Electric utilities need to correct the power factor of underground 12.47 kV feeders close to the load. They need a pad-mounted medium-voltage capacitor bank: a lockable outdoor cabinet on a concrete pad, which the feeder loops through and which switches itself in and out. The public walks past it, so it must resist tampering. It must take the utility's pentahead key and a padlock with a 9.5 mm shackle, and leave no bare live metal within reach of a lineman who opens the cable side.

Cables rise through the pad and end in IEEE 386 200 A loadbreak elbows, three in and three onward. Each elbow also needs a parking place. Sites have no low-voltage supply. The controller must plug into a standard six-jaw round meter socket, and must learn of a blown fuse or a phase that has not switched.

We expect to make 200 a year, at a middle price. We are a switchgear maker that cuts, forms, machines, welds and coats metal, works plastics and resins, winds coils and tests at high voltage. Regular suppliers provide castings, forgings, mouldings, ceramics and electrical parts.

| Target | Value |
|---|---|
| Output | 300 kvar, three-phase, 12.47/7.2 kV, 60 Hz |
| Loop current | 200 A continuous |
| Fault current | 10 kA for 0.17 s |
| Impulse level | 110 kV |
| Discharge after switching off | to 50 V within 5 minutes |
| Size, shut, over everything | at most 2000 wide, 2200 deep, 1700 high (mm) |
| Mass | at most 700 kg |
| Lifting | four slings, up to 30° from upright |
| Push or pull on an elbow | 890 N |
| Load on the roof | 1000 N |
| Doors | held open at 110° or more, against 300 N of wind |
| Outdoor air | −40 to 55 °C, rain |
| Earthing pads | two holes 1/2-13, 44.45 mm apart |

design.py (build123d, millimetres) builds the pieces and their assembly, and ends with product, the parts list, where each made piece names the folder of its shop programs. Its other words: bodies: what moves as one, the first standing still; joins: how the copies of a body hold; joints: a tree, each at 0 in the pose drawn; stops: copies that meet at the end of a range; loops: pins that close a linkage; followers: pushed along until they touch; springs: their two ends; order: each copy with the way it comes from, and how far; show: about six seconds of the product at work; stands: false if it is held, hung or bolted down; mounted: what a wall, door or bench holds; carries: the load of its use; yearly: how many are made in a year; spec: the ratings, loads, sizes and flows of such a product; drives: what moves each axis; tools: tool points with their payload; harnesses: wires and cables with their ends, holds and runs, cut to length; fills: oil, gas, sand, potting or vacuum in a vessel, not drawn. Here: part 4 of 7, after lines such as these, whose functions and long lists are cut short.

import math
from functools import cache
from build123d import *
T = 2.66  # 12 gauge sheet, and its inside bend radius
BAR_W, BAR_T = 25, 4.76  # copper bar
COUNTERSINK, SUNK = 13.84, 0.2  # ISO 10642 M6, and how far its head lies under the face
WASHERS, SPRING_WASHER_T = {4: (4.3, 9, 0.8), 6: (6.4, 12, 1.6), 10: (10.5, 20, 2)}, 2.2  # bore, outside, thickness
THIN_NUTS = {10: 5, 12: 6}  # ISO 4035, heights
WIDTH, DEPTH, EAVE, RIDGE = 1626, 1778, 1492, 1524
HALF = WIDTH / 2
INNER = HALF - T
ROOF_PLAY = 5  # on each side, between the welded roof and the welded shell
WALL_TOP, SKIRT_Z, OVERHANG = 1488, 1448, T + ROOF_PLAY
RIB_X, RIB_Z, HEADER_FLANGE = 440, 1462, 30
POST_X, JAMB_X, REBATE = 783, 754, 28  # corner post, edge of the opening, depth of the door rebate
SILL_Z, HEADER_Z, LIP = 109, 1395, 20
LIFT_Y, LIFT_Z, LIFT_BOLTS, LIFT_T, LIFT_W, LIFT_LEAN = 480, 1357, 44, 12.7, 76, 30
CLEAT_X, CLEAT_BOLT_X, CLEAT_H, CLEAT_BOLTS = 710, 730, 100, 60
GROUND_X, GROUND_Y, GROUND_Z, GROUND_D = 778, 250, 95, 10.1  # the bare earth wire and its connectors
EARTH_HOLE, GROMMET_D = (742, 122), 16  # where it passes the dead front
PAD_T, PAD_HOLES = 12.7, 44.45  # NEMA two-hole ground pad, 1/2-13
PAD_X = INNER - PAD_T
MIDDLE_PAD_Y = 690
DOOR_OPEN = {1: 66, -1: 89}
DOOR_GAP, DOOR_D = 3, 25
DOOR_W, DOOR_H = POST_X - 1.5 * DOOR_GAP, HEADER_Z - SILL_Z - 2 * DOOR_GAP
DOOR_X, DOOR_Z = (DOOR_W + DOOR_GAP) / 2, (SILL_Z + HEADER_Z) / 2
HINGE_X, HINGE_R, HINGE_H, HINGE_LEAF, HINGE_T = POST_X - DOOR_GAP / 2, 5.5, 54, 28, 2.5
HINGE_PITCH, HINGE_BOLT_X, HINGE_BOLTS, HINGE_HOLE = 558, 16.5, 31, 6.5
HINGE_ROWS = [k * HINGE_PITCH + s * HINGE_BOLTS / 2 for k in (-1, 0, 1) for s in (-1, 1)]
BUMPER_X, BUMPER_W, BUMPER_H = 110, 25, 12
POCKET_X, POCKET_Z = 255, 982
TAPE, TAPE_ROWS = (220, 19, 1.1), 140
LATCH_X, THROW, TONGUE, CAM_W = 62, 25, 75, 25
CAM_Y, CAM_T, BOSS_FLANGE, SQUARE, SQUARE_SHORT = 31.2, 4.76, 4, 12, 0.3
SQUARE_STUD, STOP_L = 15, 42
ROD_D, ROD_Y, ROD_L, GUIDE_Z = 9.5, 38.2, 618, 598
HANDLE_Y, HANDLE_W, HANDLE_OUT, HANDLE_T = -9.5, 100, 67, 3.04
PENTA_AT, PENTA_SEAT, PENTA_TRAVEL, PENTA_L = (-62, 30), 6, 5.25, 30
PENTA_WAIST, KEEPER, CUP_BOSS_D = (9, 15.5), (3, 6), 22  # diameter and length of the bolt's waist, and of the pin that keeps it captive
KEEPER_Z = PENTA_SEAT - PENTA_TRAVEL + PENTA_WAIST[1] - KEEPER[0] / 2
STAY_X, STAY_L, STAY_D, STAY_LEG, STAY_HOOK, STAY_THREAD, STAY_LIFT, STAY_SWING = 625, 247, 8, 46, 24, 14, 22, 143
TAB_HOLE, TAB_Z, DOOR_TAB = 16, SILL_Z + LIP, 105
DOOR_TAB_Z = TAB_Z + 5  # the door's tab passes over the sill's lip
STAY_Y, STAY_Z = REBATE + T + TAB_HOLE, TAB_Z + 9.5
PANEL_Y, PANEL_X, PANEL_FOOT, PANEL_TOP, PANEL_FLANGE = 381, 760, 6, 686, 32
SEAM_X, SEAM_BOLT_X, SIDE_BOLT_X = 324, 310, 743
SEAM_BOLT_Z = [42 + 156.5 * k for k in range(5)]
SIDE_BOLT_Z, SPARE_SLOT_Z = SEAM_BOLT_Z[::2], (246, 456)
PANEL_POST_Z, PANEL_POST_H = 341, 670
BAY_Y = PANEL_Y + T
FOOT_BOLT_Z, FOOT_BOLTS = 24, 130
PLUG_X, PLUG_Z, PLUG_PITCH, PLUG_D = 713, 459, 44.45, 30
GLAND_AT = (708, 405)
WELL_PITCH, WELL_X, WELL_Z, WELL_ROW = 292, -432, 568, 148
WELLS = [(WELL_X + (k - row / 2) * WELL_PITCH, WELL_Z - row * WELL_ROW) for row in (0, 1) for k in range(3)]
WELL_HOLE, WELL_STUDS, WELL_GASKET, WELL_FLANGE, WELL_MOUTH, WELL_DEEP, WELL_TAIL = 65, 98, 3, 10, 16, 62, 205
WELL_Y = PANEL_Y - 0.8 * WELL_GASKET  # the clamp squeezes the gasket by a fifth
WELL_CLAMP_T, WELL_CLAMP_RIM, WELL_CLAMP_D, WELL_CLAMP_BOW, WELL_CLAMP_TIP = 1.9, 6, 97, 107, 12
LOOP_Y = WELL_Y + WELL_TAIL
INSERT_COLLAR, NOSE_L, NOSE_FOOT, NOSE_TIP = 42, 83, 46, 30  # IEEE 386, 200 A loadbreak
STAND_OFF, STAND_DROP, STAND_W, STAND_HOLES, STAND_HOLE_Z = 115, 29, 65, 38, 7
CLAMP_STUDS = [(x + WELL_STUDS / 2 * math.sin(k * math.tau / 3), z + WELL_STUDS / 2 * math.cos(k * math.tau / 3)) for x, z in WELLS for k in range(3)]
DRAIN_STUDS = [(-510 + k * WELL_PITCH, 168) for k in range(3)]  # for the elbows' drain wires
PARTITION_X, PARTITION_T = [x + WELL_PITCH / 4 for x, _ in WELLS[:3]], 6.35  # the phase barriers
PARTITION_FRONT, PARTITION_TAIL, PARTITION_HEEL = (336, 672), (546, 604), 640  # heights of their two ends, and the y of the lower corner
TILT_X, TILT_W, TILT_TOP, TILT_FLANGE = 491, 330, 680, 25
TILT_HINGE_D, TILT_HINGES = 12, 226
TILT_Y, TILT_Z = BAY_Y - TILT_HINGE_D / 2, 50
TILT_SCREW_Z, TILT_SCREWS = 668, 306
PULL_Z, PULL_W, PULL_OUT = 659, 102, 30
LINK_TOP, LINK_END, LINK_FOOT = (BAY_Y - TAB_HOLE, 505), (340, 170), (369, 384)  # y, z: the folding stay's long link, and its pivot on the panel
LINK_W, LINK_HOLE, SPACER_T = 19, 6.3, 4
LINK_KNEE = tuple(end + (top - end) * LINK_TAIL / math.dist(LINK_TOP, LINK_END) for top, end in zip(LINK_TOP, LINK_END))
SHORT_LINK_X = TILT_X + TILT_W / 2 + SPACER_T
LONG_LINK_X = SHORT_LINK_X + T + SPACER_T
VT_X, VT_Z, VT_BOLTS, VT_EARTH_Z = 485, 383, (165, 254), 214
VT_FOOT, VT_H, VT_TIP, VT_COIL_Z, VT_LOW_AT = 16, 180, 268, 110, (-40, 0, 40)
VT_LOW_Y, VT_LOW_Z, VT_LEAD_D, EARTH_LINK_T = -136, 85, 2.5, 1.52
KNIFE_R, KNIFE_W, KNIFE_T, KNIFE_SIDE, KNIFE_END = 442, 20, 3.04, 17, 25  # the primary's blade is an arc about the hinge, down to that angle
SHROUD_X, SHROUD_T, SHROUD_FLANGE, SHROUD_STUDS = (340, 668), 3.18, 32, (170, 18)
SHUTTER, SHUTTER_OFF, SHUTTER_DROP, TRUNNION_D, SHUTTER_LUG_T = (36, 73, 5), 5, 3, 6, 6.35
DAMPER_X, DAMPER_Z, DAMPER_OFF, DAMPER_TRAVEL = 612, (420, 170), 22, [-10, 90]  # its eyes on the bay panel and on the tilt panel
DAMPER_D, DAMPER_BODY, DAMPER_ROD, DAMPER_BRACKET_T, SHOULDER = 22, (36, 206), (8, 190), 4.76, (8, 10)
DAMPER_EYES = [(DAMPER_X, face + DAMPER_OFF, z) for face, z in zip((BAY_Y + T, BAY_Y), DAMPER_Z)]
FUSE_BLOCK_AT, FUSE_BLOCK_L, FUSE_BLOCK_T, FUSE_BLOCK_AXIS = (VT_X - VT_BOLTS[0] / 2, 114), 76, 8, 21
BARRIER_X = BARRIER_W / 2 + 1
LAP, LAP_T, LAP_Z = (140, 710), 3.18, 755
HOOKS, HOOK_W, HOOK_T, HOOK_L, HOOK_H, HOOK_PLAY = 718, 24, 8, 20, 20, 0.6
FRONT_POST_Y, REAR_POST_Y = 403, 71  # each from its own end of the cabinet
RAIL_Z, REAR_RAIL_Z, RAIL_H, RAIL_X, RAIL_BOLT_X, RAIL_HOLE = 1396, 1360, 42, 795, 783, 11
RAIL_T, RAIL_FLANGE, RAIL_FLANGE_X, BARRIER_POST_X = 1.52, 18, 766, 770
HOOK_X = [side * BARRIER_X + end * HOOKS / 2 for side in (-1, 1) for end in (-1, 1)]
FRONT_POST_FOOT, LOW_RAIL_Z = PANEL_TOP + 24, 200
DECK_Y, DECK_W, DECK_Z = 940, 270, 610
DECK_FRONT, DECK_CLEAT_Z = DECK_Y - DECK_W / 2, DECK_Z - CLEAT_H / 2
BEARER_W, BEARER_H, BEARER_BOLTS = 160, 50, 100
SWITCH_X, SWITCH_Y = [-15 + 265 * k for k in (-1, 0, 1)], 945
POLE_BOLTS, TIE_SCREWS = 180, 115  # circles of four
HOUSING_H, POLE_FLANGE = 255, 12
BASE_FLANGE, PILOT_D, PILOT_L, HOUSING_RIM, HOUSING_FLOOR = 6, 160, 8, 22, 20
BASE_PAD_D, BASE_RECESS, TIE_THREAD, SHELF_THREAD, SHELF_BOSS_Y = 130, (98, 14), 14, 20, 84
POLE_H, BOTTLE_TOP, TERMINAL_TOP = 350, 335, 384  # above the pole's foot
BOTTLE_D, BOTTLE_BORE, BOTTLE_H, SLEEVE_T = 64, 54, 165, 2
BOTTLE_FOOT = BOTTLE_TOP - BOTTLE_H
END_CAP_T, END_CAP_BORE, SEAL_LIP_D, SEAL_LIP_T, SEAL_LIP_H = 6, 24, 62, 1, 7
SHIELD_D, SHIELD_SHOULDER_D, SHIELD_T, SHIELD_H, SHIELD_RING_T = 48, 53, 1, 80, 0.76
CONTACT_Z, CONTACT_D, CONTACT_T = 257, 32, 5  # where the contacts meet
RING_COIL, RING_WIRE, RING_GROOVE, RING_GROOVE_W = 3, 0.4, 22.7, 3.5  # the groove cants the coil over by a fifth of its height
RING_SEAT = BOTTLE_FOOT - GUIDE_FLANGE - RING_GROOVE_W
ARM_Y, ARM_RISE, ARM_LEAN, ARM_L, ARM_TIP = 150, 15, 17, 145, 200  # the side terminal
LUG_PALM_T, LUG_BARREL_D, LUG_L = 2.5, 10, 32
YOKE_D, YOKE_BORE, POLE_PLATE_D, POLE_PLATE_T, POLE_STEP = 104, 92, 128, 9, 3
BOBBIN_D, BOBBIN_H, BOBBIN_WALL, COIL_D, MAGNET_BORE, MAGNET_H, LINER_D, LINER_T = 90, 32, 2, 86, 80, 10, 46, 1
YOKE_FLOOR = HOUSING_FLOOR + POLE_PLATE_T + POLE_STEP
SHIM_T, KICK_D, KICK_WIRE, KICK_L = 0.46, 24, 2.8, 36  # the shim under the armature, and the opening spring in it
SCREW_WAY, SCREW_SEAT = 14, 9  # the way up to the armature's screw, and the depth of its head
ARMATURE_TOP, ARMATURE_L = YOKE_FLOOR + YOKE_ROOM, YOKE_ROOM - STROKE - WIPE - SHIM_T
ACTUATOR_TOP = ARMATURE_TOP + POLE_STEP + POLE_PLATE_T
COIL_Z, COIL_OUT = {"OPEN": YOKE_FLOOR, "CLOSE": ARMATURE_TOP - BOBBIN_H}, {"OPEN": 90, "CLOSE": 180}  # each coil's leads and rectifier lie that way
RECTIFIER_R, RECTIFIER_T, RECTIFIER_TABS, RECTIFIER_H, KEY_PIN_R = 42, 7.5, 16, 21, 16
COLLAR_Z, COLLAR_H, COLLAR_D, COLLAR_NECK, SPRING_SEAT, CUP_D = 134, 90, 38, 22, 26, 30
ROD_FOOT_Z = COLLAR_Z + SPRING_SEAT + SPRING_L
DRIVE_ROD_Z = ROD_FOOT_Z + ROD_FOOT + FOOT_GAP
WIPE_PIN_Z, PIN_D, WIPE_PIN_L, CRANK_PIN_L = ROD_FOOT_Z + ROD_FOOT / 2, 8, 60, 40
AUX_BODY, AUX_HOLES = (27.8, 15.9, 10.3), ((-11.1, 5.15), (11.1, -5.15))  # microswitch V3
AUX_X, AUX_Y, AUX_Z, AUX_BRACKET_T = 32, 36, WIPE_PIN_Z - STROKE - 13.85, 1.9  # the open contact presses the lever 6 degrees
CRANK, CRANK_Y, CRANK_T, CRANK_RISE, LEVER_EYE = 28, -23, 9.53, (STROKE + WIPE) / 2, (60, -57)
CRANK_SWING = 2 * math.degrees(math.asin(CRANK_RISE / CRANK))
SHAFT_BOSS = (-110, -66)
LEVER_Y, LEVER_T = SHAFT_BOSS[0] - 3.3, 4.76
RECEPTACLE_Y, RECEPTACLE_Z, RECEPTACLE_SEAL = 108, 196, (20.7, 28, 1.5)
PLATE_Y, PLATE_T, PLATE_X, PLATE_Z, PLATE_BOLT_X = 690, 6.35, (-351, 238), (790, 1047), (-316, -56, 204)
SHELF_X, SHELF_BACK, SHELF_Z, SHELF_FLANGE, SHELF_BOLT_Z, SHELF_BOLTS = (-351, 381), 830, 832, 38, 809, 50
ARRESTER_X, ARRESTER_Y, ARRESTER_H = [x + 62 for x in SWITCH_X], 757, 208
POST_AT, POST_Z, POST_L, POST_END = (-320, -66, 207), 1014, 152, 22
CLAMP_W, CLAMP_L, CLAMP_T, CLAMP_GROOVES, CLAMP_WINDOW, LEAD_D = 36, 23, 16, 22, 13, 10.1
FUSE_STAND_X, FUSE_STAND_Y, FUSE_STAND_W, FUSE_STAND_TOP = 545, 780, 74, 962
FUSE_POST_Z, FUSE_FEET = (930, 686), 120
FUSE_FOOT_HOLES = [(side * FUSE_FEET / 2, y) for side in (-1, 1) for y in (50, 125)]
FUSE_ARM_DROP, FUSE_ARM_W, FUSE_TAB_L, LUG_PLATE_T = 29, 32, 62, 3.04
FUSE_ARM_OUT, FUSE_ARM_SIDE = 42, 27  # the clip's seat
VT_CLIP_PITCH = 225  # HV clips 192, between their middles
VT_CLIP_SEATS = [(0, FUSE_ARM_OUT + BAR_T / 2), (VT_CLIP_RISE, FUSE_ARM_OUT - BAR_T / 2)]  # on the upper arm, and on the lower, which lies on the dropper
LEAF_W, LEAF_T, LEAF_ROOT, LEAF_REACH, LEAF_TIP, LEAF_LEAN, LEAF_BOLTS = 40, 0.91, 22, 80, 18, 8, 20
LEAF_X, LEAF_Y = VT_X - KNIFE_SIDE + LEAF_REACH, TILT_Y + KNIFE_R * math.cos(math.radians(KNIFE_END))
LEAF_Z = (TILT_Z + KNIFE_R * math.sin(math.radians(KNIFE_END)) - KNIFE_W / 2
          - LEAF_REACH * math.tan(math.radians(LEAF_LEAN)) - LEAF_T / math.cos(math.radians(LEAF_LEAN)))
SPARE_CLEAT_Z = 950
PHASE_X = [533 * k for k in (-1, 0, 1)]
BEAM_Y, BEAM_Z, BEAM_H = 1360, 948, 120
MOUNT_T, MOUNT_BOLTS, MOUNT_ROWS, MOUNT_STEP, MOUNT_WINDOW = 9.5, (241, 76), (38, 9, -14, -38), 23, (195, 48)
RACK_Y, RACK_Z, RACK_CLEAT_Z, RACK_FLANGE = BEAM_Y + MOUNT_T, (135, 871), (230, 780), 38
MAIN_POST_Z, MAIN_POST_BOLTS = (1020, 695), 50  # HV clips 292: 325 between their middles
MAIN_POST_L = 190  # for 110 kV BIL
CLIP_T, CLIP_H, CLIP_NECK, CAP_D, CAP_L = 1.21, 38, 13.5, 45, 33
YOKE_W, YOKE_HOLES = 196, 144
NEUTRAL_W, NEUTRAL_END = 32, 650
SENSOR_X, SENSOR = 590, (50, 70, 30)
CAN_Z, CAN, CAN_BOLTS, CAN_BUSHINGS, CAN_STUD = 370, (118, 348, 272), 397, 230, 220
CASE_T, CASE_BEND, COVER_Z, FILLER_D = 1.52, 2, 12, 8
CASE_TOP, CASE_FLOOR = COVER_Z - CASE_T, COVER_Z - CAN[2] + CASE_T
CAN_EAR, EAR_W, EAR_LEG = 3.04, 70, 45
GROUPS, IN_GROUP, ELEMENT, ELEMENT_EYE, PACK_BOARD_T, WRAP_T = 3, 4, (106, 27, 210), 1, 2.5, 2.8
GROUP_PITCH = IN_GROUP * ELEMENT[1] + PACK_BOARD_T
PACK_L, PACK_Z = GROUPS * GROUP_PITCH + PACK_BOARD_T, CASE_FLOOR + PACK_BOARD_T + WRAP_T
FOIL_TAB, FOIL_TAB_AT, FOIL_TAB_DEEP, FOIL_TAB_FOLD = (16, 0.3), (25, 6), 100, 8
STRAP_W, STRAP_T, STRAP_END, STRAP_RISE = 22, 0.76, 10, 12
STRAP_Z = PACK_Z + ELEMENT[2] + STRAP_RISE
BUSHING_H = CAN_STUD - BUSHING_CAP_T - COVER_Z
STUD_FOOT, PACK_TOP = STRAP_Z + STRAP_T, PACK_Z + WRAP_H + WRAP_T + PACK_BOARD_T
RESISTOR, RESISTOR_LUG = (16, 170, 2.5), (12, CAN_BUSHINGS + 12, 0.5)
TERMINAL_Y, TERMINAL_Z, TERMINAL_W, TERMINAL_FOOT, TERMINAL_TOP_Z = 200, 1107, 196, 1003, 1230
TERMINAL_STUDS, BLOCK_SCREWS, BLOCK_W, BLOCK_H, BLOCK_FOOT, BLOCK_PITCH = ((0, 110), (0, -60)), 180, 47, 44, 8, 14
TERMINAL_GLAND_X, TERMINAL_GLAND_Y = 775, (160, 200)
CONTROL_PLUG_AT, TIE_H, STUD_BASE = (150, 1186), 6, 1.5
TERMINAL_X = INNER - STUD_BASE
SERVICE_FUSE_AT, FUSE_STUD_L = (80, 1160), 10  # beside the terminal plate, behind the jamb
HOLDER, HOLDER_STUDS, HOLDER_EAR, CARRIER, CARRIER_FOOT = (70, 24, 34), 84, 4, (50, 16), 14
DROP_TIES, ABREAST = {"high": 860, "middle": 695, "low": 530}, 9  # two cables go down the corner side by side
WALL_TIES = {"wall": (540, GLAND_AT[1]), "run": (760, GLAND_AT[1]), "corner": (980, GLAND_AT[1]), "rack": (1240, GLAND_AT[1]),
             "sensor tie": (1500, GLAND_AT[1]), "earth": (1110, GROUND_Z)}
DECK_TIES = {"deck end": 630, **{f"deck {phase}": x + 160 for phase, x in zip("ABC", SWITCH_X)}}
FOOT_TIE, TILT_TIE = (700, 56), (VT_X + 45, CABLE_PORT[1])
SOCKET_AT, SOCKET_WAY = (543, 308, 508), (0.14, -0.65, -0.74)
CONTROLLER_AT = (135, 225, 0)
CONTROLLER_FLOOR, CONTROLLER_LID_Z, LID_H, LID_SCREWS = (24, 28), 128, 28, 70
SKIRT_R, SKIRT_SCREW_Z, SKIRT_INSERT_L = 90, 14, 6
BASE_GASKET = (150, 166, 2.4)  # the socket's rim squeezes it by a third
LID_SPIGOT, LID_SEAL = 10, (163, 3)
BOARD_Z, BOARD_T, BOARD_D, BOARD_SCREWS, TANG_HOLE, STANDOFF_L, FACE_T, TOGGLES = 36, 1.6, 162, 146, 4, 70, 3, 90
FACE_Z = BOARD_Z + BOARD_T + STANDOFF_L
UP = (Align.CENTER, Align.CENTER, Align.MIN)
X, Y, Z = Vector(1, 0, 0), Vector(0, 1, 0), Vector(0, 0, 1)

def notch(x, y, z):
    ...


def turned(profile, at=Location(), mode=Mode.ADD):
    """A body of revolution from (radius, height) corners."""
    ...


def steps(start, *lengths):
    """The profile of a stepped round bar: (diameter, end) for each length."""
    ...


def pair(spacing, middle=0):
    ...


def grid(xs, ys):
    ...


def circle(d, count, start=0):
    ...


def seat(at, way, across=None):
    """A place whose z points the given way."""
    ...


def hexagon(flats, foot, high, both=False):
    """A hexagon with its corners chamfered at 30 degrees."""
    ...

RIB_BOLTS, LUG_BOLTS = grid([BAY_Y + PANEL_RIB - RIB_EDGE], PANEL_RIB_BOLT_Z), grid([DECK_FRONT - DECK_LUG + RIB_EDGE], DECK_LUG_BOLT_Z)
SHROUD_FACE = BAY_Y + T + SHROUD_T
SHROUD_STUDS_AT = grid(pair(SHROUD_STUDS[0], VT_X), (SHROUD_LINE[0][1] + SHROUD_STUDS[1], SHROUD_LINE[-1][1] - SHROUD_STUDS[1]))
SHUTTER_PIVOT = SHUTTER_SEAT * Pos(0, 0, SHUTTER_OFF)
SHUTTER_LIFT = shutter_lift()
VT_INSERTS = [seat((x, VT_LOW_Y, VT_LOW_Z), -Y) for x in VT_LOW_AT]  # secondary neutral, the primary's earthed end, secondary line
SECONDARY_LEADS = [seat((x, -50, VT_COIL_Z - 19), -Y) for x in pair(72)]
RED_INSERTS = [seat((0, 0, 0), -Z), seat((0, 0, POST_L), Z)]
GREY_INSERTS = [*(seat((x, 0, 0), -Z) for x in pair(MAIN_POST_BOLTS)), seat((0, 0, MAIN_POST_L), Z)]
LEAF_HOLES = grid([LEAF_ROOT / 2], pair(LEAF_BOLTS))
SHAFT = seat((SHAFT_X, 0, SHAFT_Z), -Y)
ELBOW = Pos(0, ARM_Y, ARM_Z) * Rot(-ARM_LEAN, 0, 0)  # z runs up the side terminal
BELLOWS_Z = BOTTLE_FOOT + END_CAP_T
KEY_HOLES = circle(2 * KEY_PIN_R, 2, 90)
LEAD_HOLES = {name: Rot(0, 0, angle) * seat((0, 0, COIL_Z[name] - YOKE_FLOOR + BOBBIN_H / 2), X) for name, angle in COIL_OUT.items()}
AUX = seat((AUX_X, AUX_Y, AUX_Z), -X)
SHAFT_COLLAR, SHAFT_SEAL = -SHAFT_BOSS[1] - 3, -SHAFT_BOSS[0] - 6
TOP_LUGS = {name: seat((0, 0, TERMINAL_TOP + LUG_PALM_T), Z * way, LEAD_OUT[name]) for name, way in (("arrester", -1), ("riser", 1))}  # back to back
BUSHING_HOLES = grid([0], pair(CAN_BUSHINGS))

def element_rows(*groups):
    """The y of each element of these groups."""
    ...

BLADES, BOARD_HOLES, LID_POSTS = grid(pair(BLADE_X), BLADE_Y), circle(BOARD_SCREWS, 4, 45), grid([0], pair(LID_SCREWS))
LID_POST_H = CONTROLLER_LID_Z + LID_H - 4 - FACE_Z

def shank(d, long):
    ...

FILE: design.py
@cache
def make_panel_stud():
    with BuildPart() as stud:
        turned(steps(-T - 1.8, (12.5, -T), (8, 25 - T)))
    return stud.part


@cache
def make_wall_stud(d, long):
    with BuildPart() as stud:
        turned(steps(-STUD_BASE, (32, 0), (d, long)))
    return stud.part


@cache
def make_pin(d, long):
    with BuildPart() as pin:
        Cylinder(d / 2, long, align=UP)
        chamfer(pin.edges().filter_by(GeomType.CIRCLE), 0.1 * d)
    return pin.part


@cache
def make_spring_pin(d, long, wall):
    with BuildPart() as pin:
        turned([(d / 2 - wall, 0), ((d - wall) / 2, 0), (d / 2, 0.22 * d), (d / 2, long - 0.22 * d), ((d - wall) / 2, long), (d / 2 - wall, long)])
        notch(pair(0.12 * d), (0, d), (0, long))
    return pin.part


@cache
def make_ring(bore, outside, high):
    with BuildPart() as ring:
        Cylinder(outside / 2, high, align=UP)
        Hole(bore / 2)
    return ring.part


@cache
def make_hole_plug():
    r = PLUG_D / 2
    with BuildPart() as plug:
        turned([(0, 1.5), (17.5, 1.2), (17.5, 0), (r, 0), (r, -T), (r + 0.6, -T - 0.4), (r - 0.6, -10.1), (r - 1.35, -10.1), (r - 1.35, 0), (0, 0)])
        for a in (0, 60, 120):
            Box(PLUG_D + 4, 4, 11, rotation=(0, 0, a), align=(Align.CENTER, Align.CENTER, Align.MAX), mode=Mode.SUBTRACT)
    return plug.part


@cache
def make_grommet():
    r = GROMMET_D / 2
    with BuildPart() as grommet:
        turned([(r - 2, 2), (r + 2, 2, 1), (r + 2, 0), (r, 0), (r, -T), (r + 1, -T), (r, -T - 2), (r - 2, -T - 2)])
    return grommet.part


@cache
def make_cable_gland():
    with BuildPart() as gland:
        add(hexagon(19, 0, 3.5))
        turned([(0, -8), (8, -8), (8, 1), (7.6, 1), (7.6, 5.5), (10.6, 5.5), (10.6, 20), (7.6, 25), (0, 25)])
        Hole(4.5)
    return gland.part


@cache
def make_base_plug():
    with BuildPart() as plug:
        add(hexagon(19, 0, 3))
        shank(16, 5)
    return plug.part


@cache
def make_tie_mount():
    with BuildPart() as mount:
        Box(25, 25, 2, align=UP)
        Box(10, 8, TIE_H, align=UP)
        notch(pair(5.5), pair(8), (2, 4.4))
    return mount.part


@cache
def make_clinch_nut():
    with BuildPart() as nut:
        turned([(3, -0.9), (4.35, -0.9), (4.35, 0), (5.5, 0), (5.5, 4), (3, 4)])
    return nut.part


@cache
def make_knurled_insert(d, long):
    with BuildPart() as insert:
        turned([(d / 2, 0), (2 * d / 3, 0), (2 * d / 3, -long), (d / 2, -long)])
    return insert.part


# ---- Where each copy stands

ENDS = [Location(), Location((0, DEPTH, 0), (0, 0, 180))]  # the rear repeats the front
SIDES = (1, -1)
LEAVES = grid((0, 1), SIDES)  # end and side of each door; the active one is at the right
FLIP = Rot(180, 0, 0)


def swung(end, side):
    """The frame of a door's pieces, which are laid out with the front doors shut."""
    pin = Pos(side * HINGE_X, -HINGE_R, 0)
    return ENDS[end] * pin * Rot(0, 0, 0 if end else side * DOOR_OPEN[side]) * pin.inverse()


def on_wall(side, y, z, way=1):
    """An angle whose free leg seats at y, and whose wall leg runs that way."""
    return Pos(side * INNER, y, z) * Rot(0 if way > 0 else 180, 0 if side > 0 else 180, 0)


def over(places, points, z=0):
    return [place * Pos(x, y, z) for place in places for x, y in points]


def lifted(places, z):
    return over(places, [(0, 0)], z)


def stacked(places, *heights):
    return [place * Pos(0, 0, z) for place in places for z in heights]


def behind(places, grip):
    return [place * Pos(0, 0, -grip) * FLIP for place in places]


def forward(points, y):
    return [seat((x, y, z), -Y) for x, z in points]


def rearward(points, y):
    return [seat((x, y, z), Y) for x, z in points]

def hinges(frame, side):
    return [frame * Pos(side * HINGE_X, -HINGE_R, DOOR_Z + k * HINGE_PITCH) * Rot(0, 0 if side > 0 else 180, 0) for k in (-1, 0, 1)]


def hinge_bolts(frame, x):
    return [frame * seat((x, -HINGE_T, DOOR_Z + z), -Y) for z in HINGE_ROWS]


def stay_link(x, start):
    return seat((x, *start), X, (0, LINK_KNEE[0] - start[0], LINK_KNEE[1] - start[1]))


LIFTS = [seat((s * HALF, y, LIFT_Z), X * s) for s, y in grid(SIDES, (LIFT_Y, DEPTH - LIFT_Y))]
PADS = [*(seat((INNER, y, GROUND_Z), -X) for y in (GROUND_Y - PAD_HOLES / 2, DEPTH - GROUND_Y + PAD_HOLES / 2)),
        seat((INNER, MIDDLE_PAD_Y, GROUND_Z + PAD_HOLES / 2), -X, Z)]
CONNECTORS = [*grid((GROUND_Y, DEPTH - GROUND_Y, MIDDLE_PAD_Y), [GROUND_Z]), (MIDDLE_PAD_Y, GROUND_Z + PAD_HOLES)]
CLEATS = [(DECK_FRONT, DECK_CLEAT_Z), (DECK_FRONT, SPARE_CLEAT_Z), (BEAM_Y, BEAM_Z), *((RACK_Y, z) for z in RACK_CLEAT_Z)]
LATCHES = [swung(end, 1) * seat((LATCH_X, 0, DOOR_Z), Y) for end in (0, 1)]
ROD_WAYS = [latch * Rot(0, 0, a) for latch in LATCHES for a in (0, 180)]
STAYS = [ENDS[end] * Pos(side * STAY_X, STAY_Y, STAY_Z) * Rot(0, 0, 180 if side > 0 else 0) for end, side in LEAVES]
WELL_SEATS = forward(WELLS, WELL_Y)
TILT_PINS = [seat((x, TILT_Y, TILT_Z), X * s) for x, s in zip(pair(TILT_HINGES, VT_X), SIDES)]
LINK_TAB_X = LONG_LINK_X + 2 * T + SPACER_T
DAMPER_WAY = (Vector(DAMPER_EYES[0]) - DAMPER_EYES[1]).normalized()
VT = seat((VT_X, BAY_Y, VT_Z), Y)
FUSE_BLOCKS = [*rearward([FUSE_BLOCK_AT], BAY_Y), seat((TERMINAL_X, *SERVICE_FUSE_AT), -X, Z)]
SMALL_FUSES = [holder * seat((-19, 0, FUSE_BLOCK_AXIS), X) for holder in FUSE_BLOCKS]
RAILS = [Pos(0, FRONT_POST_Y - RAIL_T, RAIL_Z), *(ENDS[1] * Pos(0, REAR_POST_Y - RAIL_T, z) for z in (REAR_RAIL_Z, LOW_RAIL_Z))]
RAIL_FACES = [rail * Rot(90, 0, 0) for rail in RAILS]
SWITCHES = [Pos(x, SWITCH_Y, DECK_Z) for x in SWITCH_X]
POLES, SHAFTS = lifted(SWITCHES, HOUSING_H), [switch * SHAFT for switch in SWITCHES]
CRANKS = [shaft * Rot(0, 0, CRANK_SWING / 2) for shaft in SHAFTS]
RECEPTACLES = [switch * seat((0, RECEPTACLE_Y, RECEPTACLE_Z), Y) for switch in SWITCHES]
ARMS = [pole * ELBOW for pole in POLES]
RECTIFIERS = [switch * Rot(0, 0, angle) * Pos(RECTIFIER_R, 0, ACTUATOR_TOP) for switch in SWITCHES for angle in COIL_OUT.values()]
BOBBINS = [switch * Pos(0, 0, z) for switch in SWITCHES for z in COIL_Z.values()]
AUXES = [switch * AUX for switch in SWITCHES]
ARRESTERS = [Pos(x, ARRESTER_Y, SHELF_Z) for x in ARRESTER_X]
FUSE_STAND = Pos(FUSE_STAND_X, FUSE_STAND_Y, DECK_Z)
RISER_POSTS, VT_FUSE_POSTS = forward(grid(POST_AT, [POST_Z]), PLATE_Y), forward(grid([FUSE_STAND_X], FUSE_POST_Z), FUSE_STAND_Y)
FUSE_ARMS = lifted(VT_FUSE_POSTS[:1], POST_L) + lifted(VT_FUSE_POSTS[1:], POST_L + BAR_T)
VT_CLIPS = [arm * Pos(FUSE_ARM_SIDE, *hole) * Rot(0, 90, a) for arm, hole, a in zip(FUSE_ARMS, VT_CLIP_SEATS, (0, 180))]
CONTACT_LEAF = [Pos(LEAF_X, LEAF_Y, LEAF_Z)]
MAIN_POSTS = [post * Rot(0, 0, a) for z, a in zip(MAIN_POST_Z, (0, 180)) for post in rearward(grid(PHASE_X, [z]), RACK_Y + T)]
MOUNTS, CANS = rearward(grid(PHASE_X, [BEAM_Z]), BEAM_Y + T), rearward(grid(PHASE_X, [CAN_Z]), RACK_Y + T)
LUG_SEAT = CAN_STUD + THIN_NUTS[12]  # lug and bar are clamped between two nuts
NEUTRAL_Y, NEUTRAL_Z = RACK_Y + T + LUG_SEAT + BAR_T, CAN_Z - CAN_BUSHINGS / 2
CAN_HALVES = [can * Rot(0, 0, angle) for can in CANS for angle in (0, 180)]  # the line bushing's end, then the neutral's
TERMINALS = seat((TERMINAL_X, TERMINAL_Y, TERMINAL_Z), -X)
SOCKET = seat(SOCKET_AT, SOCKET_WAY) * Rot(0, 0, -15)
CONTROLLER = Pos(*CONTROLLER_AT)
TIE_MOUNTS = {  # what each is stuck on, and its place, with x along the cable
    **{name: ("Side wall-1", seat((INNER, PANEL_Y - 25, z), -X, -Z)) for name, z in DROP_TIES.items()},
    **{name: ("Side wall-1", seat((INNER, y, z), -X, Y)) for name, (y, z) in WALL_TIES.items()},
    "foot": ("Bay panel-1", *rearward([FOOT_TIE], BAY_Y + T)),
    "tilt": ("Tilt panel-1", *rearward([TILT_TIE], BAY_Y)),
    **{name: ("Switch deck-1", *rearward([(x, DECK_Z - 25)], DECK_Y + DECK_W / 2)) for name, x in DECK_TIES.items()},
}

AT = {
    "Side wall": ENDS,
    "Sill": ENDS,
    "Header": [end * Pos(0, 0, HEADER_Z) for end in ENDS],
    "Roof": [Pos(0, DEPTH / 2, SKIRT_Z)],
    "Roof end": [end * Pos(HALF + ROOF_PLAY, DEPTH / 2, SKIRT_Z) for end in ENDS],
    "Roof rib": [end * Pos(RIB_X, DEPTH / 2, RIB_Z) for end in ENDS],
    "Cleat": [on_wall(s, *cleat, -1) for s in SIDES for cleat in CLEATS],
    "Deck bearer": [Pos(s * INNER, DECK_Y, DECK_Z - T) * Rot(0, 0, 0 if s > 0 else 180) for s in SIDES],
    "Panel post": [on_wall(1, BAY_Y + T, PANEL_POST_Z), on_wall(-1, BAY_Y, PANEL_POST_Z)],
    "Front barrier post": [on_wall(s, FRONT_POST_Y, (RAIL_Z + FRONT_POST_FOOT) / 2) for s in SIDES],
    "Rear barrier post": [on_wall(s, DEPTH - REAR_POST_Y, (REAR_RAIL_Z + LOW_RAIL_Z) / 2, -1) for s in SIDES],
    "Lifting plate": [Pos(lift.position) * Rot(0, 0, 0 if lift.position.X > 0 else 180) for lift in LIFTS],
    "Lifting pad": behind(LIFTS, T),
    "Lifting bolt": over(LIFTS, grid([0], pair(LIFT_BOLTS)), LIFT_T),
    "Ground pad": PADS,
    "Ground connector": [seat((PAD_X, y, z), -X) for y, z in CONNECTORS],
    "Strike plate": [end * seat((0, REBATE + T, z), Y) for end in ENDS for z in (HEADER_Z - LIP + 8, TAB_Z - 8)],
    "Stay tab": [*(ENDS[end] * Pos(side * x, STAY_Y, TAB_Z) for end, side in LEAVES for x in (STAY_X, STAY_X - STAY_L)),
                 *(swung(end, side) * Pos(side * (HINGE_X - DOOR_TAB), T + TAB_HOLE, DOOR_TAB_Z) * Rot(0, 180, 0) for end, side in LEAVES)],
    "Door stay": STAYS,
    "Stay nut": behind(STAYS, STAY_Z - TAB_Z + T + STAY_LIFT),
    "Door bumper": [ENDS[end] * seat((side * BUMPER_X, REBATE, z), -Y) for end, side in LEAVES for z in pair(DOOR_H - BUMPER_H, DOOR_Z)],
    "Active door": [swung(end, 1) * Pos(DOOR_X, 0, DOOR_Z) for end in (0, 1)],
    "Passive door": [swung(end, -1) * Pos(-DOOR_X, 0, DOOR_Z) for end in (0, 1)],
    "Astragal": [swung(end, -1) * Pos(-DOOR_GAP / 2 - T, 0, DOOR_Z) for end in (0, 1)],
    "Hinge frame leaf": [p for end, side in LEAVES for p in hinges(ENDS[end], side)],
    "Hinge door leaf": [p for end, side in LEAVES for p in hinges(swung(end, side), side)],
    "Jamb bolt": [p for end, side in LEAVES for p in hinge_bolts(ENDS[end], side * (HINGE_X + HINGE_BOLT_X))],
    "Door bolt": [p for end, side in LEAVES for p in hinge_bolts(swung(end, side), side * (HINGE_X - HINGE_BOLT_X))],
    "Pocket tape": [swung(0, 1) * seat((POCKET_X, T, z), Y) for z in pair(TAPE_ROWS, POCKET_Z)],
    "Document pocket": [swung(0, 1) * seat((POCKET_X, T + TAPE[2], POCKET_Z), Y)],
    "Latch boss": LATCHES,
    "Latch spindle": LATCHES,
    "Handle plate": lifted(LATCHES, HANDLE_Y - HANDLE_T),
    "Handle bow": behind(LATCHES, HANDLE_T - HANDLE_Y),
    "Latch cam": lifted(LATCHES, CAM_Y),
    "Spindle washer": lifted(LATCHES, CAM_Y + CAM_T),
    "Spindle nut": lifted(LATCHES, CAM_Y + CAM_T + WASHERS[10][2]),
    "Latch stop": [latch * Rot(0, 0, 45) * Pos((CAM_W * math.sqrt(2) + STOP_L) / 2, 0, T) for latch in LATCHES],
    "Bolt cup": over(LATCHES, [PENTA_AT]),
    "Pentahead bolt": behind(over(LATCHES, [PENTA_AT]), PENTA_TRAVEL - PENTA_SEAT),
    "Keeper pin": [cup * seat((0, CUP_BOSS_D / 2 - KEEPER[1], KEEPER_Z), Y) for cup in over(LATCHES, [PENTA_AT])],
    "Latch rod": [way * Pos(THROW, 0, ROD_Y) * Rot(0, 0, math.degrees(math.atan2(THROW, GUIDE_Z))) for way in ROD_WAYS],
    "Rod rivet": over(ROD_WAYS, [(THROW, 0)], CAM_Y + 9),
    "Rod guide": over(ROD_WAYS, [(0, GUIDE_Z)], T),

    "Dead front panel": [Pos(0, PANEL_Y, 0)],
    "Panel rib": [Pos(x + PARTITION_T / 2, BAY_Y, 0) for x in PARTITION_X],
    "Deck lug": [Pos(x + PARTITION_T / 2, DECK_FRONT, sum(PARTITION_TAIL)) * FLIP for x in PARTITION_X],
    "Phase barrier": [seat((x - PARTITION_T / 2, 0, 0), X) for x in PARTITION_X],
    "Barrier bolt": [seat((x - PARTITION_T / 2, *hole), -X) for hole in RIB_BOLTS + LUG_BOLTS for x in PARTITION_X],
    "Bay panel": [Pos(0, BAY_Y, 0)],
    "Foot angle": [Pos(VT_X, BAY_Y + T, 0)],
    "Panel bolt": forward(grid([SEAM_BOLT_X], SEAM_BOLT_Z) + grid([-SIDE_BOLT_X], SIDE_BOLT_Z), PANEL_Y) + forward(grid([SIDE_BOLT_X], SIDE_BOLT_Z), BAY_Y),
    "Foot bolt": forward([(VT_X + k * FOOT_BOLTS, FOOT_BOLT_Z) for k in (-1, 0, 1)], BAY_Y),
    "Parking stand": [Pos(x + (-STAND_OFF if z == WELL_Z else STAND_OFF), PANEL_Y, z - STAND_DROP) for x, z in WELLS],
    "Bushing well": WELL_SEATS,
    "Well stem": WELL_SEATS,
    "Well gasket": forward(WELLS, PANEL_Y),
    "Well clamp": lifted(WELL_SEATS, WELL_FLANGE),
    "Panel stud": forward(CLAMP_STUDS + DRAIN_STUDS, PANEL_Y),
    "Stud nut": forward(CLAMP_STUDS, WELL_Y - WELL_FLANGE - WELL_CLAMP_T) + forward(DRAIN_STUDS, PANEL_Y),
    "Loadbreak insert": lifted(WELL_SEATS, WELL_MOUTH),
    "Shipping cap": lifted(WELL_SEATS, WELL_MOUTH + INSERT_COLLAR),
    "Loop bar": [seat((x, LOOP_Y, z), Y, (-WELL_PITCH / 2, 0, -WELL_ROW)) for x, z in WELLS[:3]],
    "Loop nut": rearward(WELLS, LOOP_Y + BAR_T),
    "Hole plug": forward([(PLUG_X, PLUG_Z + k * PLUG_PITCH) for k in range(5)], BAY_Y),
    "Grommet": forward([EARTH_HOLE], BAY_Y),
    "Cable gland": forward([GLAND_AT], BAY_Y) + [seat((TERMINAL_GLAND_X, y, TERMINAL_FOOT), -Z) for y in TERMINAL_GLAND_Y],

    "Tilt panel": [Pos(TILT_X, BAY_Y, 0)],
    "Tilt handle": [Pos(VT_X, PANEL_Y, PULL_Z)],
    "Tilt hinge pin half": TILT_PINS,
    "Tilt hinge socket half": TILT_PINS,
    "Tilt screw": forward(grid(pair(TILT_SCREWS, TILT_X), [TILT_SCREW_Z]), PANEL_Y),
    "Bay clinch nut": rearward(grid(pair(TILT_SCREWS, TILT_X), [TILT_SCREW_Z]), BAY_Y + T),
    "Long stay link": [stay_link(LONG_LINK_X, LINK_TOP)],
    "Short stay link": [stay_link(SHORT_LINK_X, LINK_FOOT)],
    "Link spacer": [seat((LONG_LINK_X + T, *LINK_TOP), X), seat((SHORT_LINK_X - SPACER_T, *LINK_FOOT), X), seat((SHORT_LINK_X + T, *LINK_KNEE), X)],
    "Link tab": [seat((LINK_TAB_X - T, *LINK_TOP), -X, -Z)],
    "Link rivet": [seat((LINK_TAB_X, *LINK_TOP), X), seat((SHORT_LINK_X - SPACER_T - T, *LINK_FOOT), -X), seat((SHORT_LINK_X, *LINK_KNEE), -X)],
    "Stop sleeve": [seat((LONG_LINK_X, *LINK_END), -X)],
    "Stop rivet": [seat((LONG_LINK_X + T, *LINK_END), X)],
    "Damper bracket": [Pos(x + s * SHOULDER[1] / 2, y - DAMPER_OFF, z) * Rot(0, 0 if s > 0 else 180, 0) for (x, y, z), s in zip(DAMPER_EYES, SIDES)],
    "Damper tube": [seat(DAMPER_EYES[0], -DAMPER_WAY, X)],
    "Damper rod": [seat(DAMPER_EYES[1], DAMPER_WAY, X)],
    "Damper screw": [seat((x - s * SHOULDER[1] / 2, y, z), -X * s) for (x, y, z), s in zip(DAMPER_EYES, SIDES)],
    "Transformer shroud": [Location()],
    "Left shroud cheek": [seat((SHROUD_X[0] - SHROUD_T, 0, 0), X)],
    "Right shroud cheek": [seat((SHROUD_X[1], 0, 0), X)],
    "Shroud stud": rearward(SHROUD_STUDS_AT, BAY_Y + T),
    "Shroud nut": rearward(SHROUD_STUDS_AT, SHROUD_FACE),
    "Shutter": [SHUTTER_PIVOT * Rot(SHUTTER_LIFT, 0, 0)],
    "Shutter lug": [SHUTTER_PIVOT * seat((x, 0, 0), X) for x in pair(SHUTTER[0] + 1 + SHUTTER_LUG_T, -SHUTTER_LUG_T / 2)],
    "Primary blade": [Pos(VT_X, TILT_Y, TILT_Z)],
    "Blade bolt": lifted([VT], VT_TIP + KNIFE_T),
    "Transformer body": [VT],
    "Core half": [VT, VT * Rot(0, 0, 180)],
    "Winding barrier": [VT],
    "Secondary winding": [VT],
    "Primary winding": [VT],
    "Primary terminal": [VT],
    "Secondary lead": [VT * place for place in SECONDARY_LEADS],
    "Return lead": [VT],
    "Earthing link": [VT * VT_INSERTS[0]],
    "Secondary bolt": [VT * insert * Pos(0, 0, EARTH_LINK_T * (k < 2)) for k, insert in enumerate(VT_INSERTS)],
    "Fuse block": FUSE_BLOCKS[:1],
    **dict.fromkeys(["Fuse holder", "Fuse carrier"], FUSE_BLOCKS[1:]),
    "Secondary fuse": SMALL_FUSES[:1],
    "Service fuse": SMALL_FUSES[1:],
    "Fuse block screw": behind(FUSE_BLOCKS[:1], T),
    "Fuse holder stud": over(FUSE_BLOCKS[1:], grid(pair(HOLDER_STUDS), [0])),
    "Fuse holder nut": over(FUSE_BLOCKS[1:], grid(pair(HOLDER_STUDS), [0]), HOLDER_EAR),
    "Transformer screw": behind(over([VT], grid(*map(pair, VT_BOLTS))), T),
    "Earth bolt": rearward([(VT_X, VT_EARTH_Z)], BAY_Y),

    "Barrier rail": RAILS,
    "Rail bolt": over(RAIL_FACES, grid(pair(2 * RAIL_BOLT_X), [0])),
    "Barrier hook": [rail * seat((x, HOOK_L, RAIL_H / 2 + HOOK_T), -Y, -X) for rail in RAILS for x in HOOK_X],
    "Front barrier": forward(grid(pair(2 * BARRIER_X), [0]), FRONT_POST_Y - RAIL_T),
    "Rear barrier": rearward(grid(pair(-2 * BARRIER_X), [0]), DEPTH - REAR_POST_Y + RAIL_T),
    "Barrier lap": forward([(0, LAP_Z)], DEPTH - REAR_POST_Y + RAIL_T),

    "Switch deck": [Pos(0, DECK_Y, DECK_Z)],
    "Deck bolt": [*forward(grid(pair(2 * CLEAT_BOLT_X), pair(CLEAT_BOLTS, DECK_CLEAT_Z)), DECK_FRONT - T),
                  *(Pos(x, y, DECK_Z) for x, y in grid(pair(2 * CLEAT_BOLT_X), pair(BEARER_BOLTS, DECK_Y)))],
    "Arrester shelf": [Pos(0, PLATE_Y + PLATE_T, SHELF_Z)],
    "Shelf bolt": forward([(x, SHELF_BOLT_Z) for middle in SWITCH_X for x in pair(SHELF_BOLTS, middle)], SHELF_BACK - T),
    "Post plate": forward([(0, POST_Z)], PLATE_Y + PLATE_T),
    "Plate bolt": forward(grid(PLATE_BOLT_X, [SHELF_BOLT_Z]), PLATE_Y),
    "Standoff post": RISER_POSTS + VT_FUSE_POSTS,
    "Fuse post": MAIN_POSTS,
    "Threaded insert": [*(post * insert for post in RISER_POSTS + VT_FUSE_POSTS for insert in RED_INSERTS),
                        *(post * insert for post in MAIN_POSTS for insert in GREY_INSERTS), *(VT * insert for insert in VT_INSERTS)],
    "Standoff bolt": behind(RISER_POSTS, PLATE_T) + behind(VT_FUSE_POSTS, T),
    "Groove clamp": lifted(RISER_POSTS, POST_L),
    "Clamp washer": lifted(RISER_POSTS, POST_L + CLAMP_T),
    "Clamp spring washer": lifted(RISER_POSTS, POST_L + CLAMP_T + WASHERS[10][2]),
    "Clamp bolt": lifted(RISER_POSTS, POST_L + CLAMP_T + WASHERS[10][2] + SPRING_WASHER_T),
    "Surge arrester": ARRESTERS,
    "Arrester bolt": behind(ARRESTERS, T),
    **dict.fromkeys(["Arrester guard", "Arrester tape"], lifted(ARRESTERS, ARRESTER_H)),
    "Fuse stand": [FUSE_STAND],
    "Stand gusset": [FUSE_STAND],
    "Stand bolt": over([FUSE_STAND], FUSE_FOOT_HOLES, T),
    "Fuse arm": FUSE_ARMS,
    "Fuse tab": lifted(FUSE_ARMS[:1], BAR_T),
    **dict.fromkeys(["Fuse dropper", "Dropper tape"], [Pos(FUSE_STAND_X, 0, 0)]),
    "Contact leaf": CONTACT_LEAF,
    "Leaf bolt": over(CONTACT_LEAF, LEAF_HOLES, LEAF_T),
    "Arm bolt": lifted(FUSE_ARMS[:1], BAR_T + LUG_PLATE_T) + lifted(FUSE_ARMS[1:], BAR_T),
    "Fuse clip": VT_CLIPS + lifted(MAIN_POSTS, MAIN_POST_L + LUG_PLATE_T),
    "Clip bolt": lifted(VT_CLIPS, CLIP_T),
    "Transformer fuse": [Pos(VT_CLIPS[0].position + (CLIP_H, 0, -VT_CLIP_PITCH / 2))],
    "Lug bolt": [*behind(over(VT_FUSE_POSTS[:1], [(0, FUSE_TAB_L)]), -POST_L - BAR_T),
                 *forward([(x - math.copysign(YOKE_HOLES / 2, x), z) for z in MAIN_POST_Z for x in PHASE_X], RACK_Y + T + MAIN_POST_L),
                 *rearward([(NEUTRAL_END, NEUTRAL_Z)], NEUTRAL_Y)],

    "Switch housing": SWITCHES,
    "Switch base": SWITCHES,
    "Base screw": behind(over(SWITCHES, circle(POLE_BOLTS, 4, 45)), -SUNK),
    "Base plug": behind(SWITCHES, -BASE_RECESS[1]),
    "Housing seal": stacked(SWITCHES, BASE_FLANGE + PILOT_L / 2, HOUSING_H - PILOT_L / 2),
    "Switch bolt": behind(over(SWITCHES, circle(POLE_BOLTS, 4)), T),
    "Switch pole": POLES,
    "Pole bolt": over(POLES, circle(POLE_BOLTS, 4, 45), POLE_FLANGE),
    "Top terminal": POLES,
    "Terminal lug": [pole * lug for lug in TOP_LUGS.values() for pole in POLES],
    "Top nut": lifted(POLES, TERMINAL_TOP + 2 * LUG_PALM_T),
    "Contact ring": POLES,
    "Side conductor": POLES,
    "Side seat nut": behind(ARMS, -ARM_TIP),
    "Side nut": lifted(ARMS, ARM_TIP),
    "Ring contact": lifted(POLES, RING_SEAT + RING_COIL / 2),
    "Bottle ceramic": stacked(POLES, BOTTLE_FOOT + END_CAP_T + SEAL_LIP_H, BOTTLE_FOOT + (BOTTLE_H + SHIELD_RING_T) / 2),
    "Bottle cap": [p for pole in POLES for p in lifted([pole], BOTTLE_FOOT) + behind([pole], -BOTTLE_TOP)],
    "Vapour shield": lifted(POLES, BOTTLE_TOP - BOTTLE_H / 2),
    "Shield ring": lifted(POLES, BOTTLE_TOP - BOTTLE_H / 2),
    "Contact tip": [p for pole in POLES for p in behind([pole], -CONTACT_Z) + lifted([pole], CONTACT_Z)],
    "Fixed stem": POLES,
    "Moving stem": POLES,
    "Bellows": lifted(POLES, BELLOWS_Z),
    "Stem guide": lifted(POLES, BOTTLE_FOOT),
    "Bottle sleeve": lifted(POLES, BOTTLE_FOOT),
    "Drive rod": lifted(SWITCHES, DRIVE_ROD_Z),
    "Rod foot": lifted(SWITCHES, ROD_FOOT_Z),
    "Rod lock nut": lifted(SWITCHES, DRIVE_ROD_Z - THIN_NUTS[10]),
    "Wipe pin": [switch * seat((-WIPE_PIN_L / 2, 0, WIPE_PIN_Z), X) for switch in SWITCHES],
    "Contact spring": lifted(SWITCHES, COLLAR_Z + SPRING_SEAT),
    "Drive collar": lifted(SWITCHES, COLLAR_Z),
    **dict.fromkeys(["Armature rod", "Opening spring"], lifted(SWITCHES, ARMATURE_TOP - KICK_L)),
    "Armature screw": behind(SWITCHES, ARMATURE_L - SCREW_SEAT - ARMATURE_TOP),
    "Armature shim": lifted(SWITCHES, YOKE_FLOOR),
    "Armature": lifted(SWITCHES, ARMATURE_TOP),
    "Armature liner": lifted(SWITCHES, YOKE_FLOOR),
    "Actuator yoke": lifted(SWITCHES, YOKE_FLOOR),
    "Lower pole plate": lifted(SWITCHES, HOUSING_FLOOR),
    "Upper pole plate": behind(SWITCHES, -ACTUATOR_TOP),
    "Rod bush": lifted(SWITCHES, ACTUATOR_TOP - 10),
    "Key pin": over(SWITCHES, KEY_HOLES, ARMATURE_TOP + 1),
    "Lead bush": [yoke * hole * Pos(0, 0, YOKE_D / 2) for yoke in lifted(SWITCHES, YOKE_FLOOR) for hole in LEAD_HOLES.values()],
    "Coil bobbin": BOBBINS,
    "Actuator coil": lifted(BOBBINS, BOBBIN_WALL),
    "Holding magnet": lifted(SWITCHES, YOKE_FLOOR + BOBBIN_H),
    "Flux ring": lifted(SWITCHES, YOKE_FLOOR + BOBBIN_H),
    "Tie screw": [switch * Pos(x, y, ACTUATOR_TOP + AUX_BRACKET_T * (x > 0)) for switch in SWITCHES for x, y in circle(TIE_SCREWS, 4, 45)],
    "Bridge rectifier": RECTIFIERS,
    "Rectifier screw": lifted(RECTIFIERS, RECTIFIER_T),
    "Auxiliary bracket": lifted(SWITCHES, ACTUATOR_TOP),
    "Auxiliary switch": AUXES,
    "Auxiliary lever": AUXES,
    "Auxiliary screw": over(AUXES, AUX_HOLES, AUX_BODY[2]),
    "Lever shaft": SHAFTS,
    "Shaft bush": lifted(SHAFTS, -SHAFT_BOSS[0]),
    "Shaft seal": lifted(SHAFTS, SHAFT_SEAL),
    "Lever crank": lifted(CRANKS, -CRANK_Y),
    "Crank pin": over(CRANKS, [(CRANK, 0)], CRANK_T - CRANK_Y - CRANK_PIN_L),
    "Hand lever": lifted(SHAFTS, -LEVER_Y),
    "Lever washer": lifted(SHAFTS, LEVER_T - LEVER_Y),
    "Lever nut": lifted(SHAFTS, LEVER_T - LEVER_Y + WASHERS[10][2]),
    "Receptacle seal": RECEPTACLES,

    "Switch receptacle": lifted(RECEPTACLES, RECEPTACLE_SEAL[2]),
    **dict.fromkeys(["Top guard", "Top tape"], lifted(POLES, POLE_H)),
    **dict.fromkeys(["Side guard", "Side tape"], lifted(ARMS, ARM_L)),

    "Fuse beam": [Pos(0, BEAM_Y, BEAM_Z)],
    "Beam bolt": rearward(grid(pair(2 * CLEAT_BOLT_X), pair(CLEAT_BOLTS, BEAM_Z)), BEAM_Y + T),
    "Fuse mount": MOUNTS,
    "Mount bolt": behind(over(MOUNTS, grid(*map(pair, MOUNT_BOLTS))), T),
    "Upper post bolt": behind(over(MAIN_POSTS[:3], grid(pair(MAIN_POST_BOLTS), [0])), MOUNT_T),
    "Lower post bolt": behind(over(MAIN_POSTS[3:], grid(pair(MAIN_POST_BOLTS), [0])), T),
    "Fuse yoke": lifted(MAIN_POSTS, MAIN_POST_L),
    "Yoke bolt": lifted(MAIN_POSTS, MAIN_POST_L + LUG_PLATE_T + CLIP_T),
    "Main fuse": [Pos(x, RACK_Y + T + MAIN_POST_L + LUG_PLATE_T + CLIP_H, sum(MAIN_POST_Z) / 2) for x in PHASE_X],
    "Capacitor rack": [Pos(0, RACK_Y, 0)],
    "Rack bolt": rearward(grid(pair(2 * CLEAT_BOLT_X), [z for middle in RACK_CLEAT_Z for z in pair(CLEAT_BOLTS, middle)]), RACK_Y + T),
    "Capacitor bolt": over(CANS, grid([0], pair(CAN_BOLTS)), CAN_EAR),
    "Weld nut": behind(over(CANS, grid([0], pair(CAN_BOLTS))), T),
    "Neutral bar": forward([(0, NEUTRAL_Z)], NEUTRAL_Y),
    "Neutral sensor": [seat((SENSOR_X, NEUTRAL_Y - BAR_T / 2, NEUTRAL_Z), X)],
    "Bushing seat nut": over(CAN_HALVES, BUSHING_HOLES[1:], CAN_STUD),
    "Bushing nut": over(CANS, [(0, CAN_BUSHINGS / 2)], LUG_SEAT) + over(CANS, [(0, -CAN_BUSHINGS / 2)], LUG_SEAT + BAR_T),

    "Case half": lifted(CAN_HALVES, CASE_FLOOR),
    "Case floor": lifted(CANS, CASE_FLOOR - CASE_T),
    "Case cover": lifted(CANS, CASE_TOP),
    "Case bracket": CAN_HALVES,
    "Filler plug": lifted(CANS, COVER_Z),
    "Capacitor bushing": over(CAN_HALVES, BUSHING_HOLES[1:], COVER_Z),
    "Bushing cap": over(CAN_HALVES, BUSHING_HOLES[1:], COVER_Z + BUSHING_H),
    "Terminal stud": over(CAN_HALVES, BUSHING_HOLES[1:], STUD_FOOT),
    "Strap screw": behind(over(CAN_HALVES, BUSHING_HOLES[1:], STUD_FOOT), STRAP_T + RESISTOR_LUG[2]),
    "Foil element": over(CANS, grid([0], element_rows(*range(GROUPS))), PACK_Z),
    "Foil tab": over(over(CAN_HALVES, [FOIL_TAB_AT]), grid([0], element_rows(*range(GROUPS))), PACK_Z + ELEMENT[2] - FOIL_TAB_DEEP),
    "Series strap": lifted(CAN_HALVES, STRAP_Z),
    "Terminal strap": lifted(CAN_HALVES, STRAP_Z),
    "Discharge resistor": behind(CANS, -STRAP_Z),
    "Pack board": [can * seat((0, k * GROUP_PITCH - PACK_L / 2, PACK_Z + ELEMENT[2] / 2), Y) for can in CANS for k in range(GROUPS + 1)],
    "Pack wrap": lifted(CANS, PACK_Z),
    "Floor pad": lifted(CANS, CASE_FLOOR),
    "Cover pad": lifted(CANS, PACK_TOP - PACK_BOARD_T),

    "Terminal plate": [TERMINALS],
    "Wall stud": over([TERMINALS], TERMINAL_STUDS),
    "Wall nut": over([TERMINALS], TERMINAL_STUDS, T),
    "Terminal block": lifted([TERMINALS], T),
    "Block washer": over([TERMINALS], grid(pair(BLOCK_SCREWS), [0]), T + BLOCK_FOOT),
    "Block screw": over([TERMINALS], grid(pair(BLOCK_SCREWS), [0]), T + BLOCK_FOOT + WASHERS[4][2]),
    "Control plug": [seat((TERMINAL_X - T, *CONTROL_PLUG_AT), -X)],
    "Tie mount": [place for _, place in TIE_MOUNTS.values()],
    "Meter socket": [SOCKET],
    "Controller case": [CONTROLLER],
    **dict.fromkeys(["Skirt insert", "Skirt screw"], [CONTROLLER * seat((s * SKIRT_R, 0, SKIRT_SCREW_Z), X * s) for s in SIDES]),
    "Controller lid": lifted([CONTROLLER], CONTROLLER_LID_Z),
    "Lid seal": lifted([CONTROLLER], CONTROLLER_LID_Z - LID_SPIGOT / 2),
    "Controller gasket": lifted([CONTROLLER], CONTROLLER_FLOOR[0] - BASE_GASKET[2]),
    "Lid insert": over([CONTROLLER], LID_POSTS, FACE_Z + LID_POST_H),
    "Lid washer": over([CONTROLLER], LID_POSTS, CONTROLLER_LID_Z + LID_H),
    "Lid screw": over([CONTROLLER], LID_POSTS, CONTROLLER_LID_Z + LID_H + WASHERS[6][2]),
    "Controller blade": over([CONTROLLER], BLADES),
    "Controller board": lifted([CONTROLLER], BOARD_Z),
    "Controller collar": [CONTROLLER],
    "Board insert": over([CONTROLLER], BOARD_HOLES, BOARD_Z),
    "Board standoff": over([CONTROLLER], BOARD_HOLES, BOARD_Z + BOARD_T),
    "Controller face": lifted([CONTROLLER], FACE_Z),
    "Face screw": over([CONTROLLER], BOARD_HOLES, FACE_Z + FACE_T),
    **dict.fromkeys(["Toggle switch", "Toggle nut"], over([CONTROLLER], grid(pair(TOGGLES), [0]), FACE_Z + FACE_T)),
}
THROUGH = {  # bolts with a nut: the nut, and the thickness clamped
    "Jamb bolt": ("Jamb nut", HINGE_T + T), "Door bolt": ("Door nut", HINGE_T + T), "Panel bolt": ("Panel nut", 2 * T),
    "Foot bolt": ("Foot nut", 2 * T), "Transformer screw": ("Transformer nut", T + VT_FOOT), "Earth bolt": ("Earth nut", T),
    "Rail bolt": ("Rail nut", 2 * RAIL_T), "Deck bolt": ("Deck nut", 2 * T), "Plate bolt": ("Plate nut", PLATE_T + T), "Stand bolt": ("Stand nut", 2 * T),
    "Clip bolt": ("Clip nut", CLIP_T + BAR_T), "Lug bolt": ("Lug nut", LUG_PLATE_T), "Beam bolt": ("Beam nut", 2 * T),
    "Mount bolt": ("Mount nut", T + MOUNT_T), "Rack bolt": ("Rack nut", 2 * T), "Fuse block screw": ("Fuse block nut", T + FUSE_BLOCK_T),
    "Leaf bolt": ("Leaf nut", LEAF_T + BAR_T), "Barrier bolt": ("Barrier nut", PARTITION_T + T), "Damper screw": ("Damper nut", SHOULDER[1] + DAMPER_BRACKET_T),
}
AT |= {nut: behind(AT[bolt], grip) for bolt, (nut, grip) in THROUGH.items()}
AT["Lug nut"][-1:] = behind(AT["Lug bolt"][-1:], BAR_T)
AT["Gland nut"] = behind(AT["Cable gland"], T)
SPRUNG = {  # joints of the main circuit: the conical washer that keeps each tight, and its thread
    "Loop nut": ("Loop washer", 10), "Top nut": ("Top washer", 10), "Side nut": ("Side washer", 12), "Lug nut": ("Lug washer", 8),
    "Yoke bolt": ("Yoke washer", 10), "Bushing nut": ("Bushing washer", 12),
}
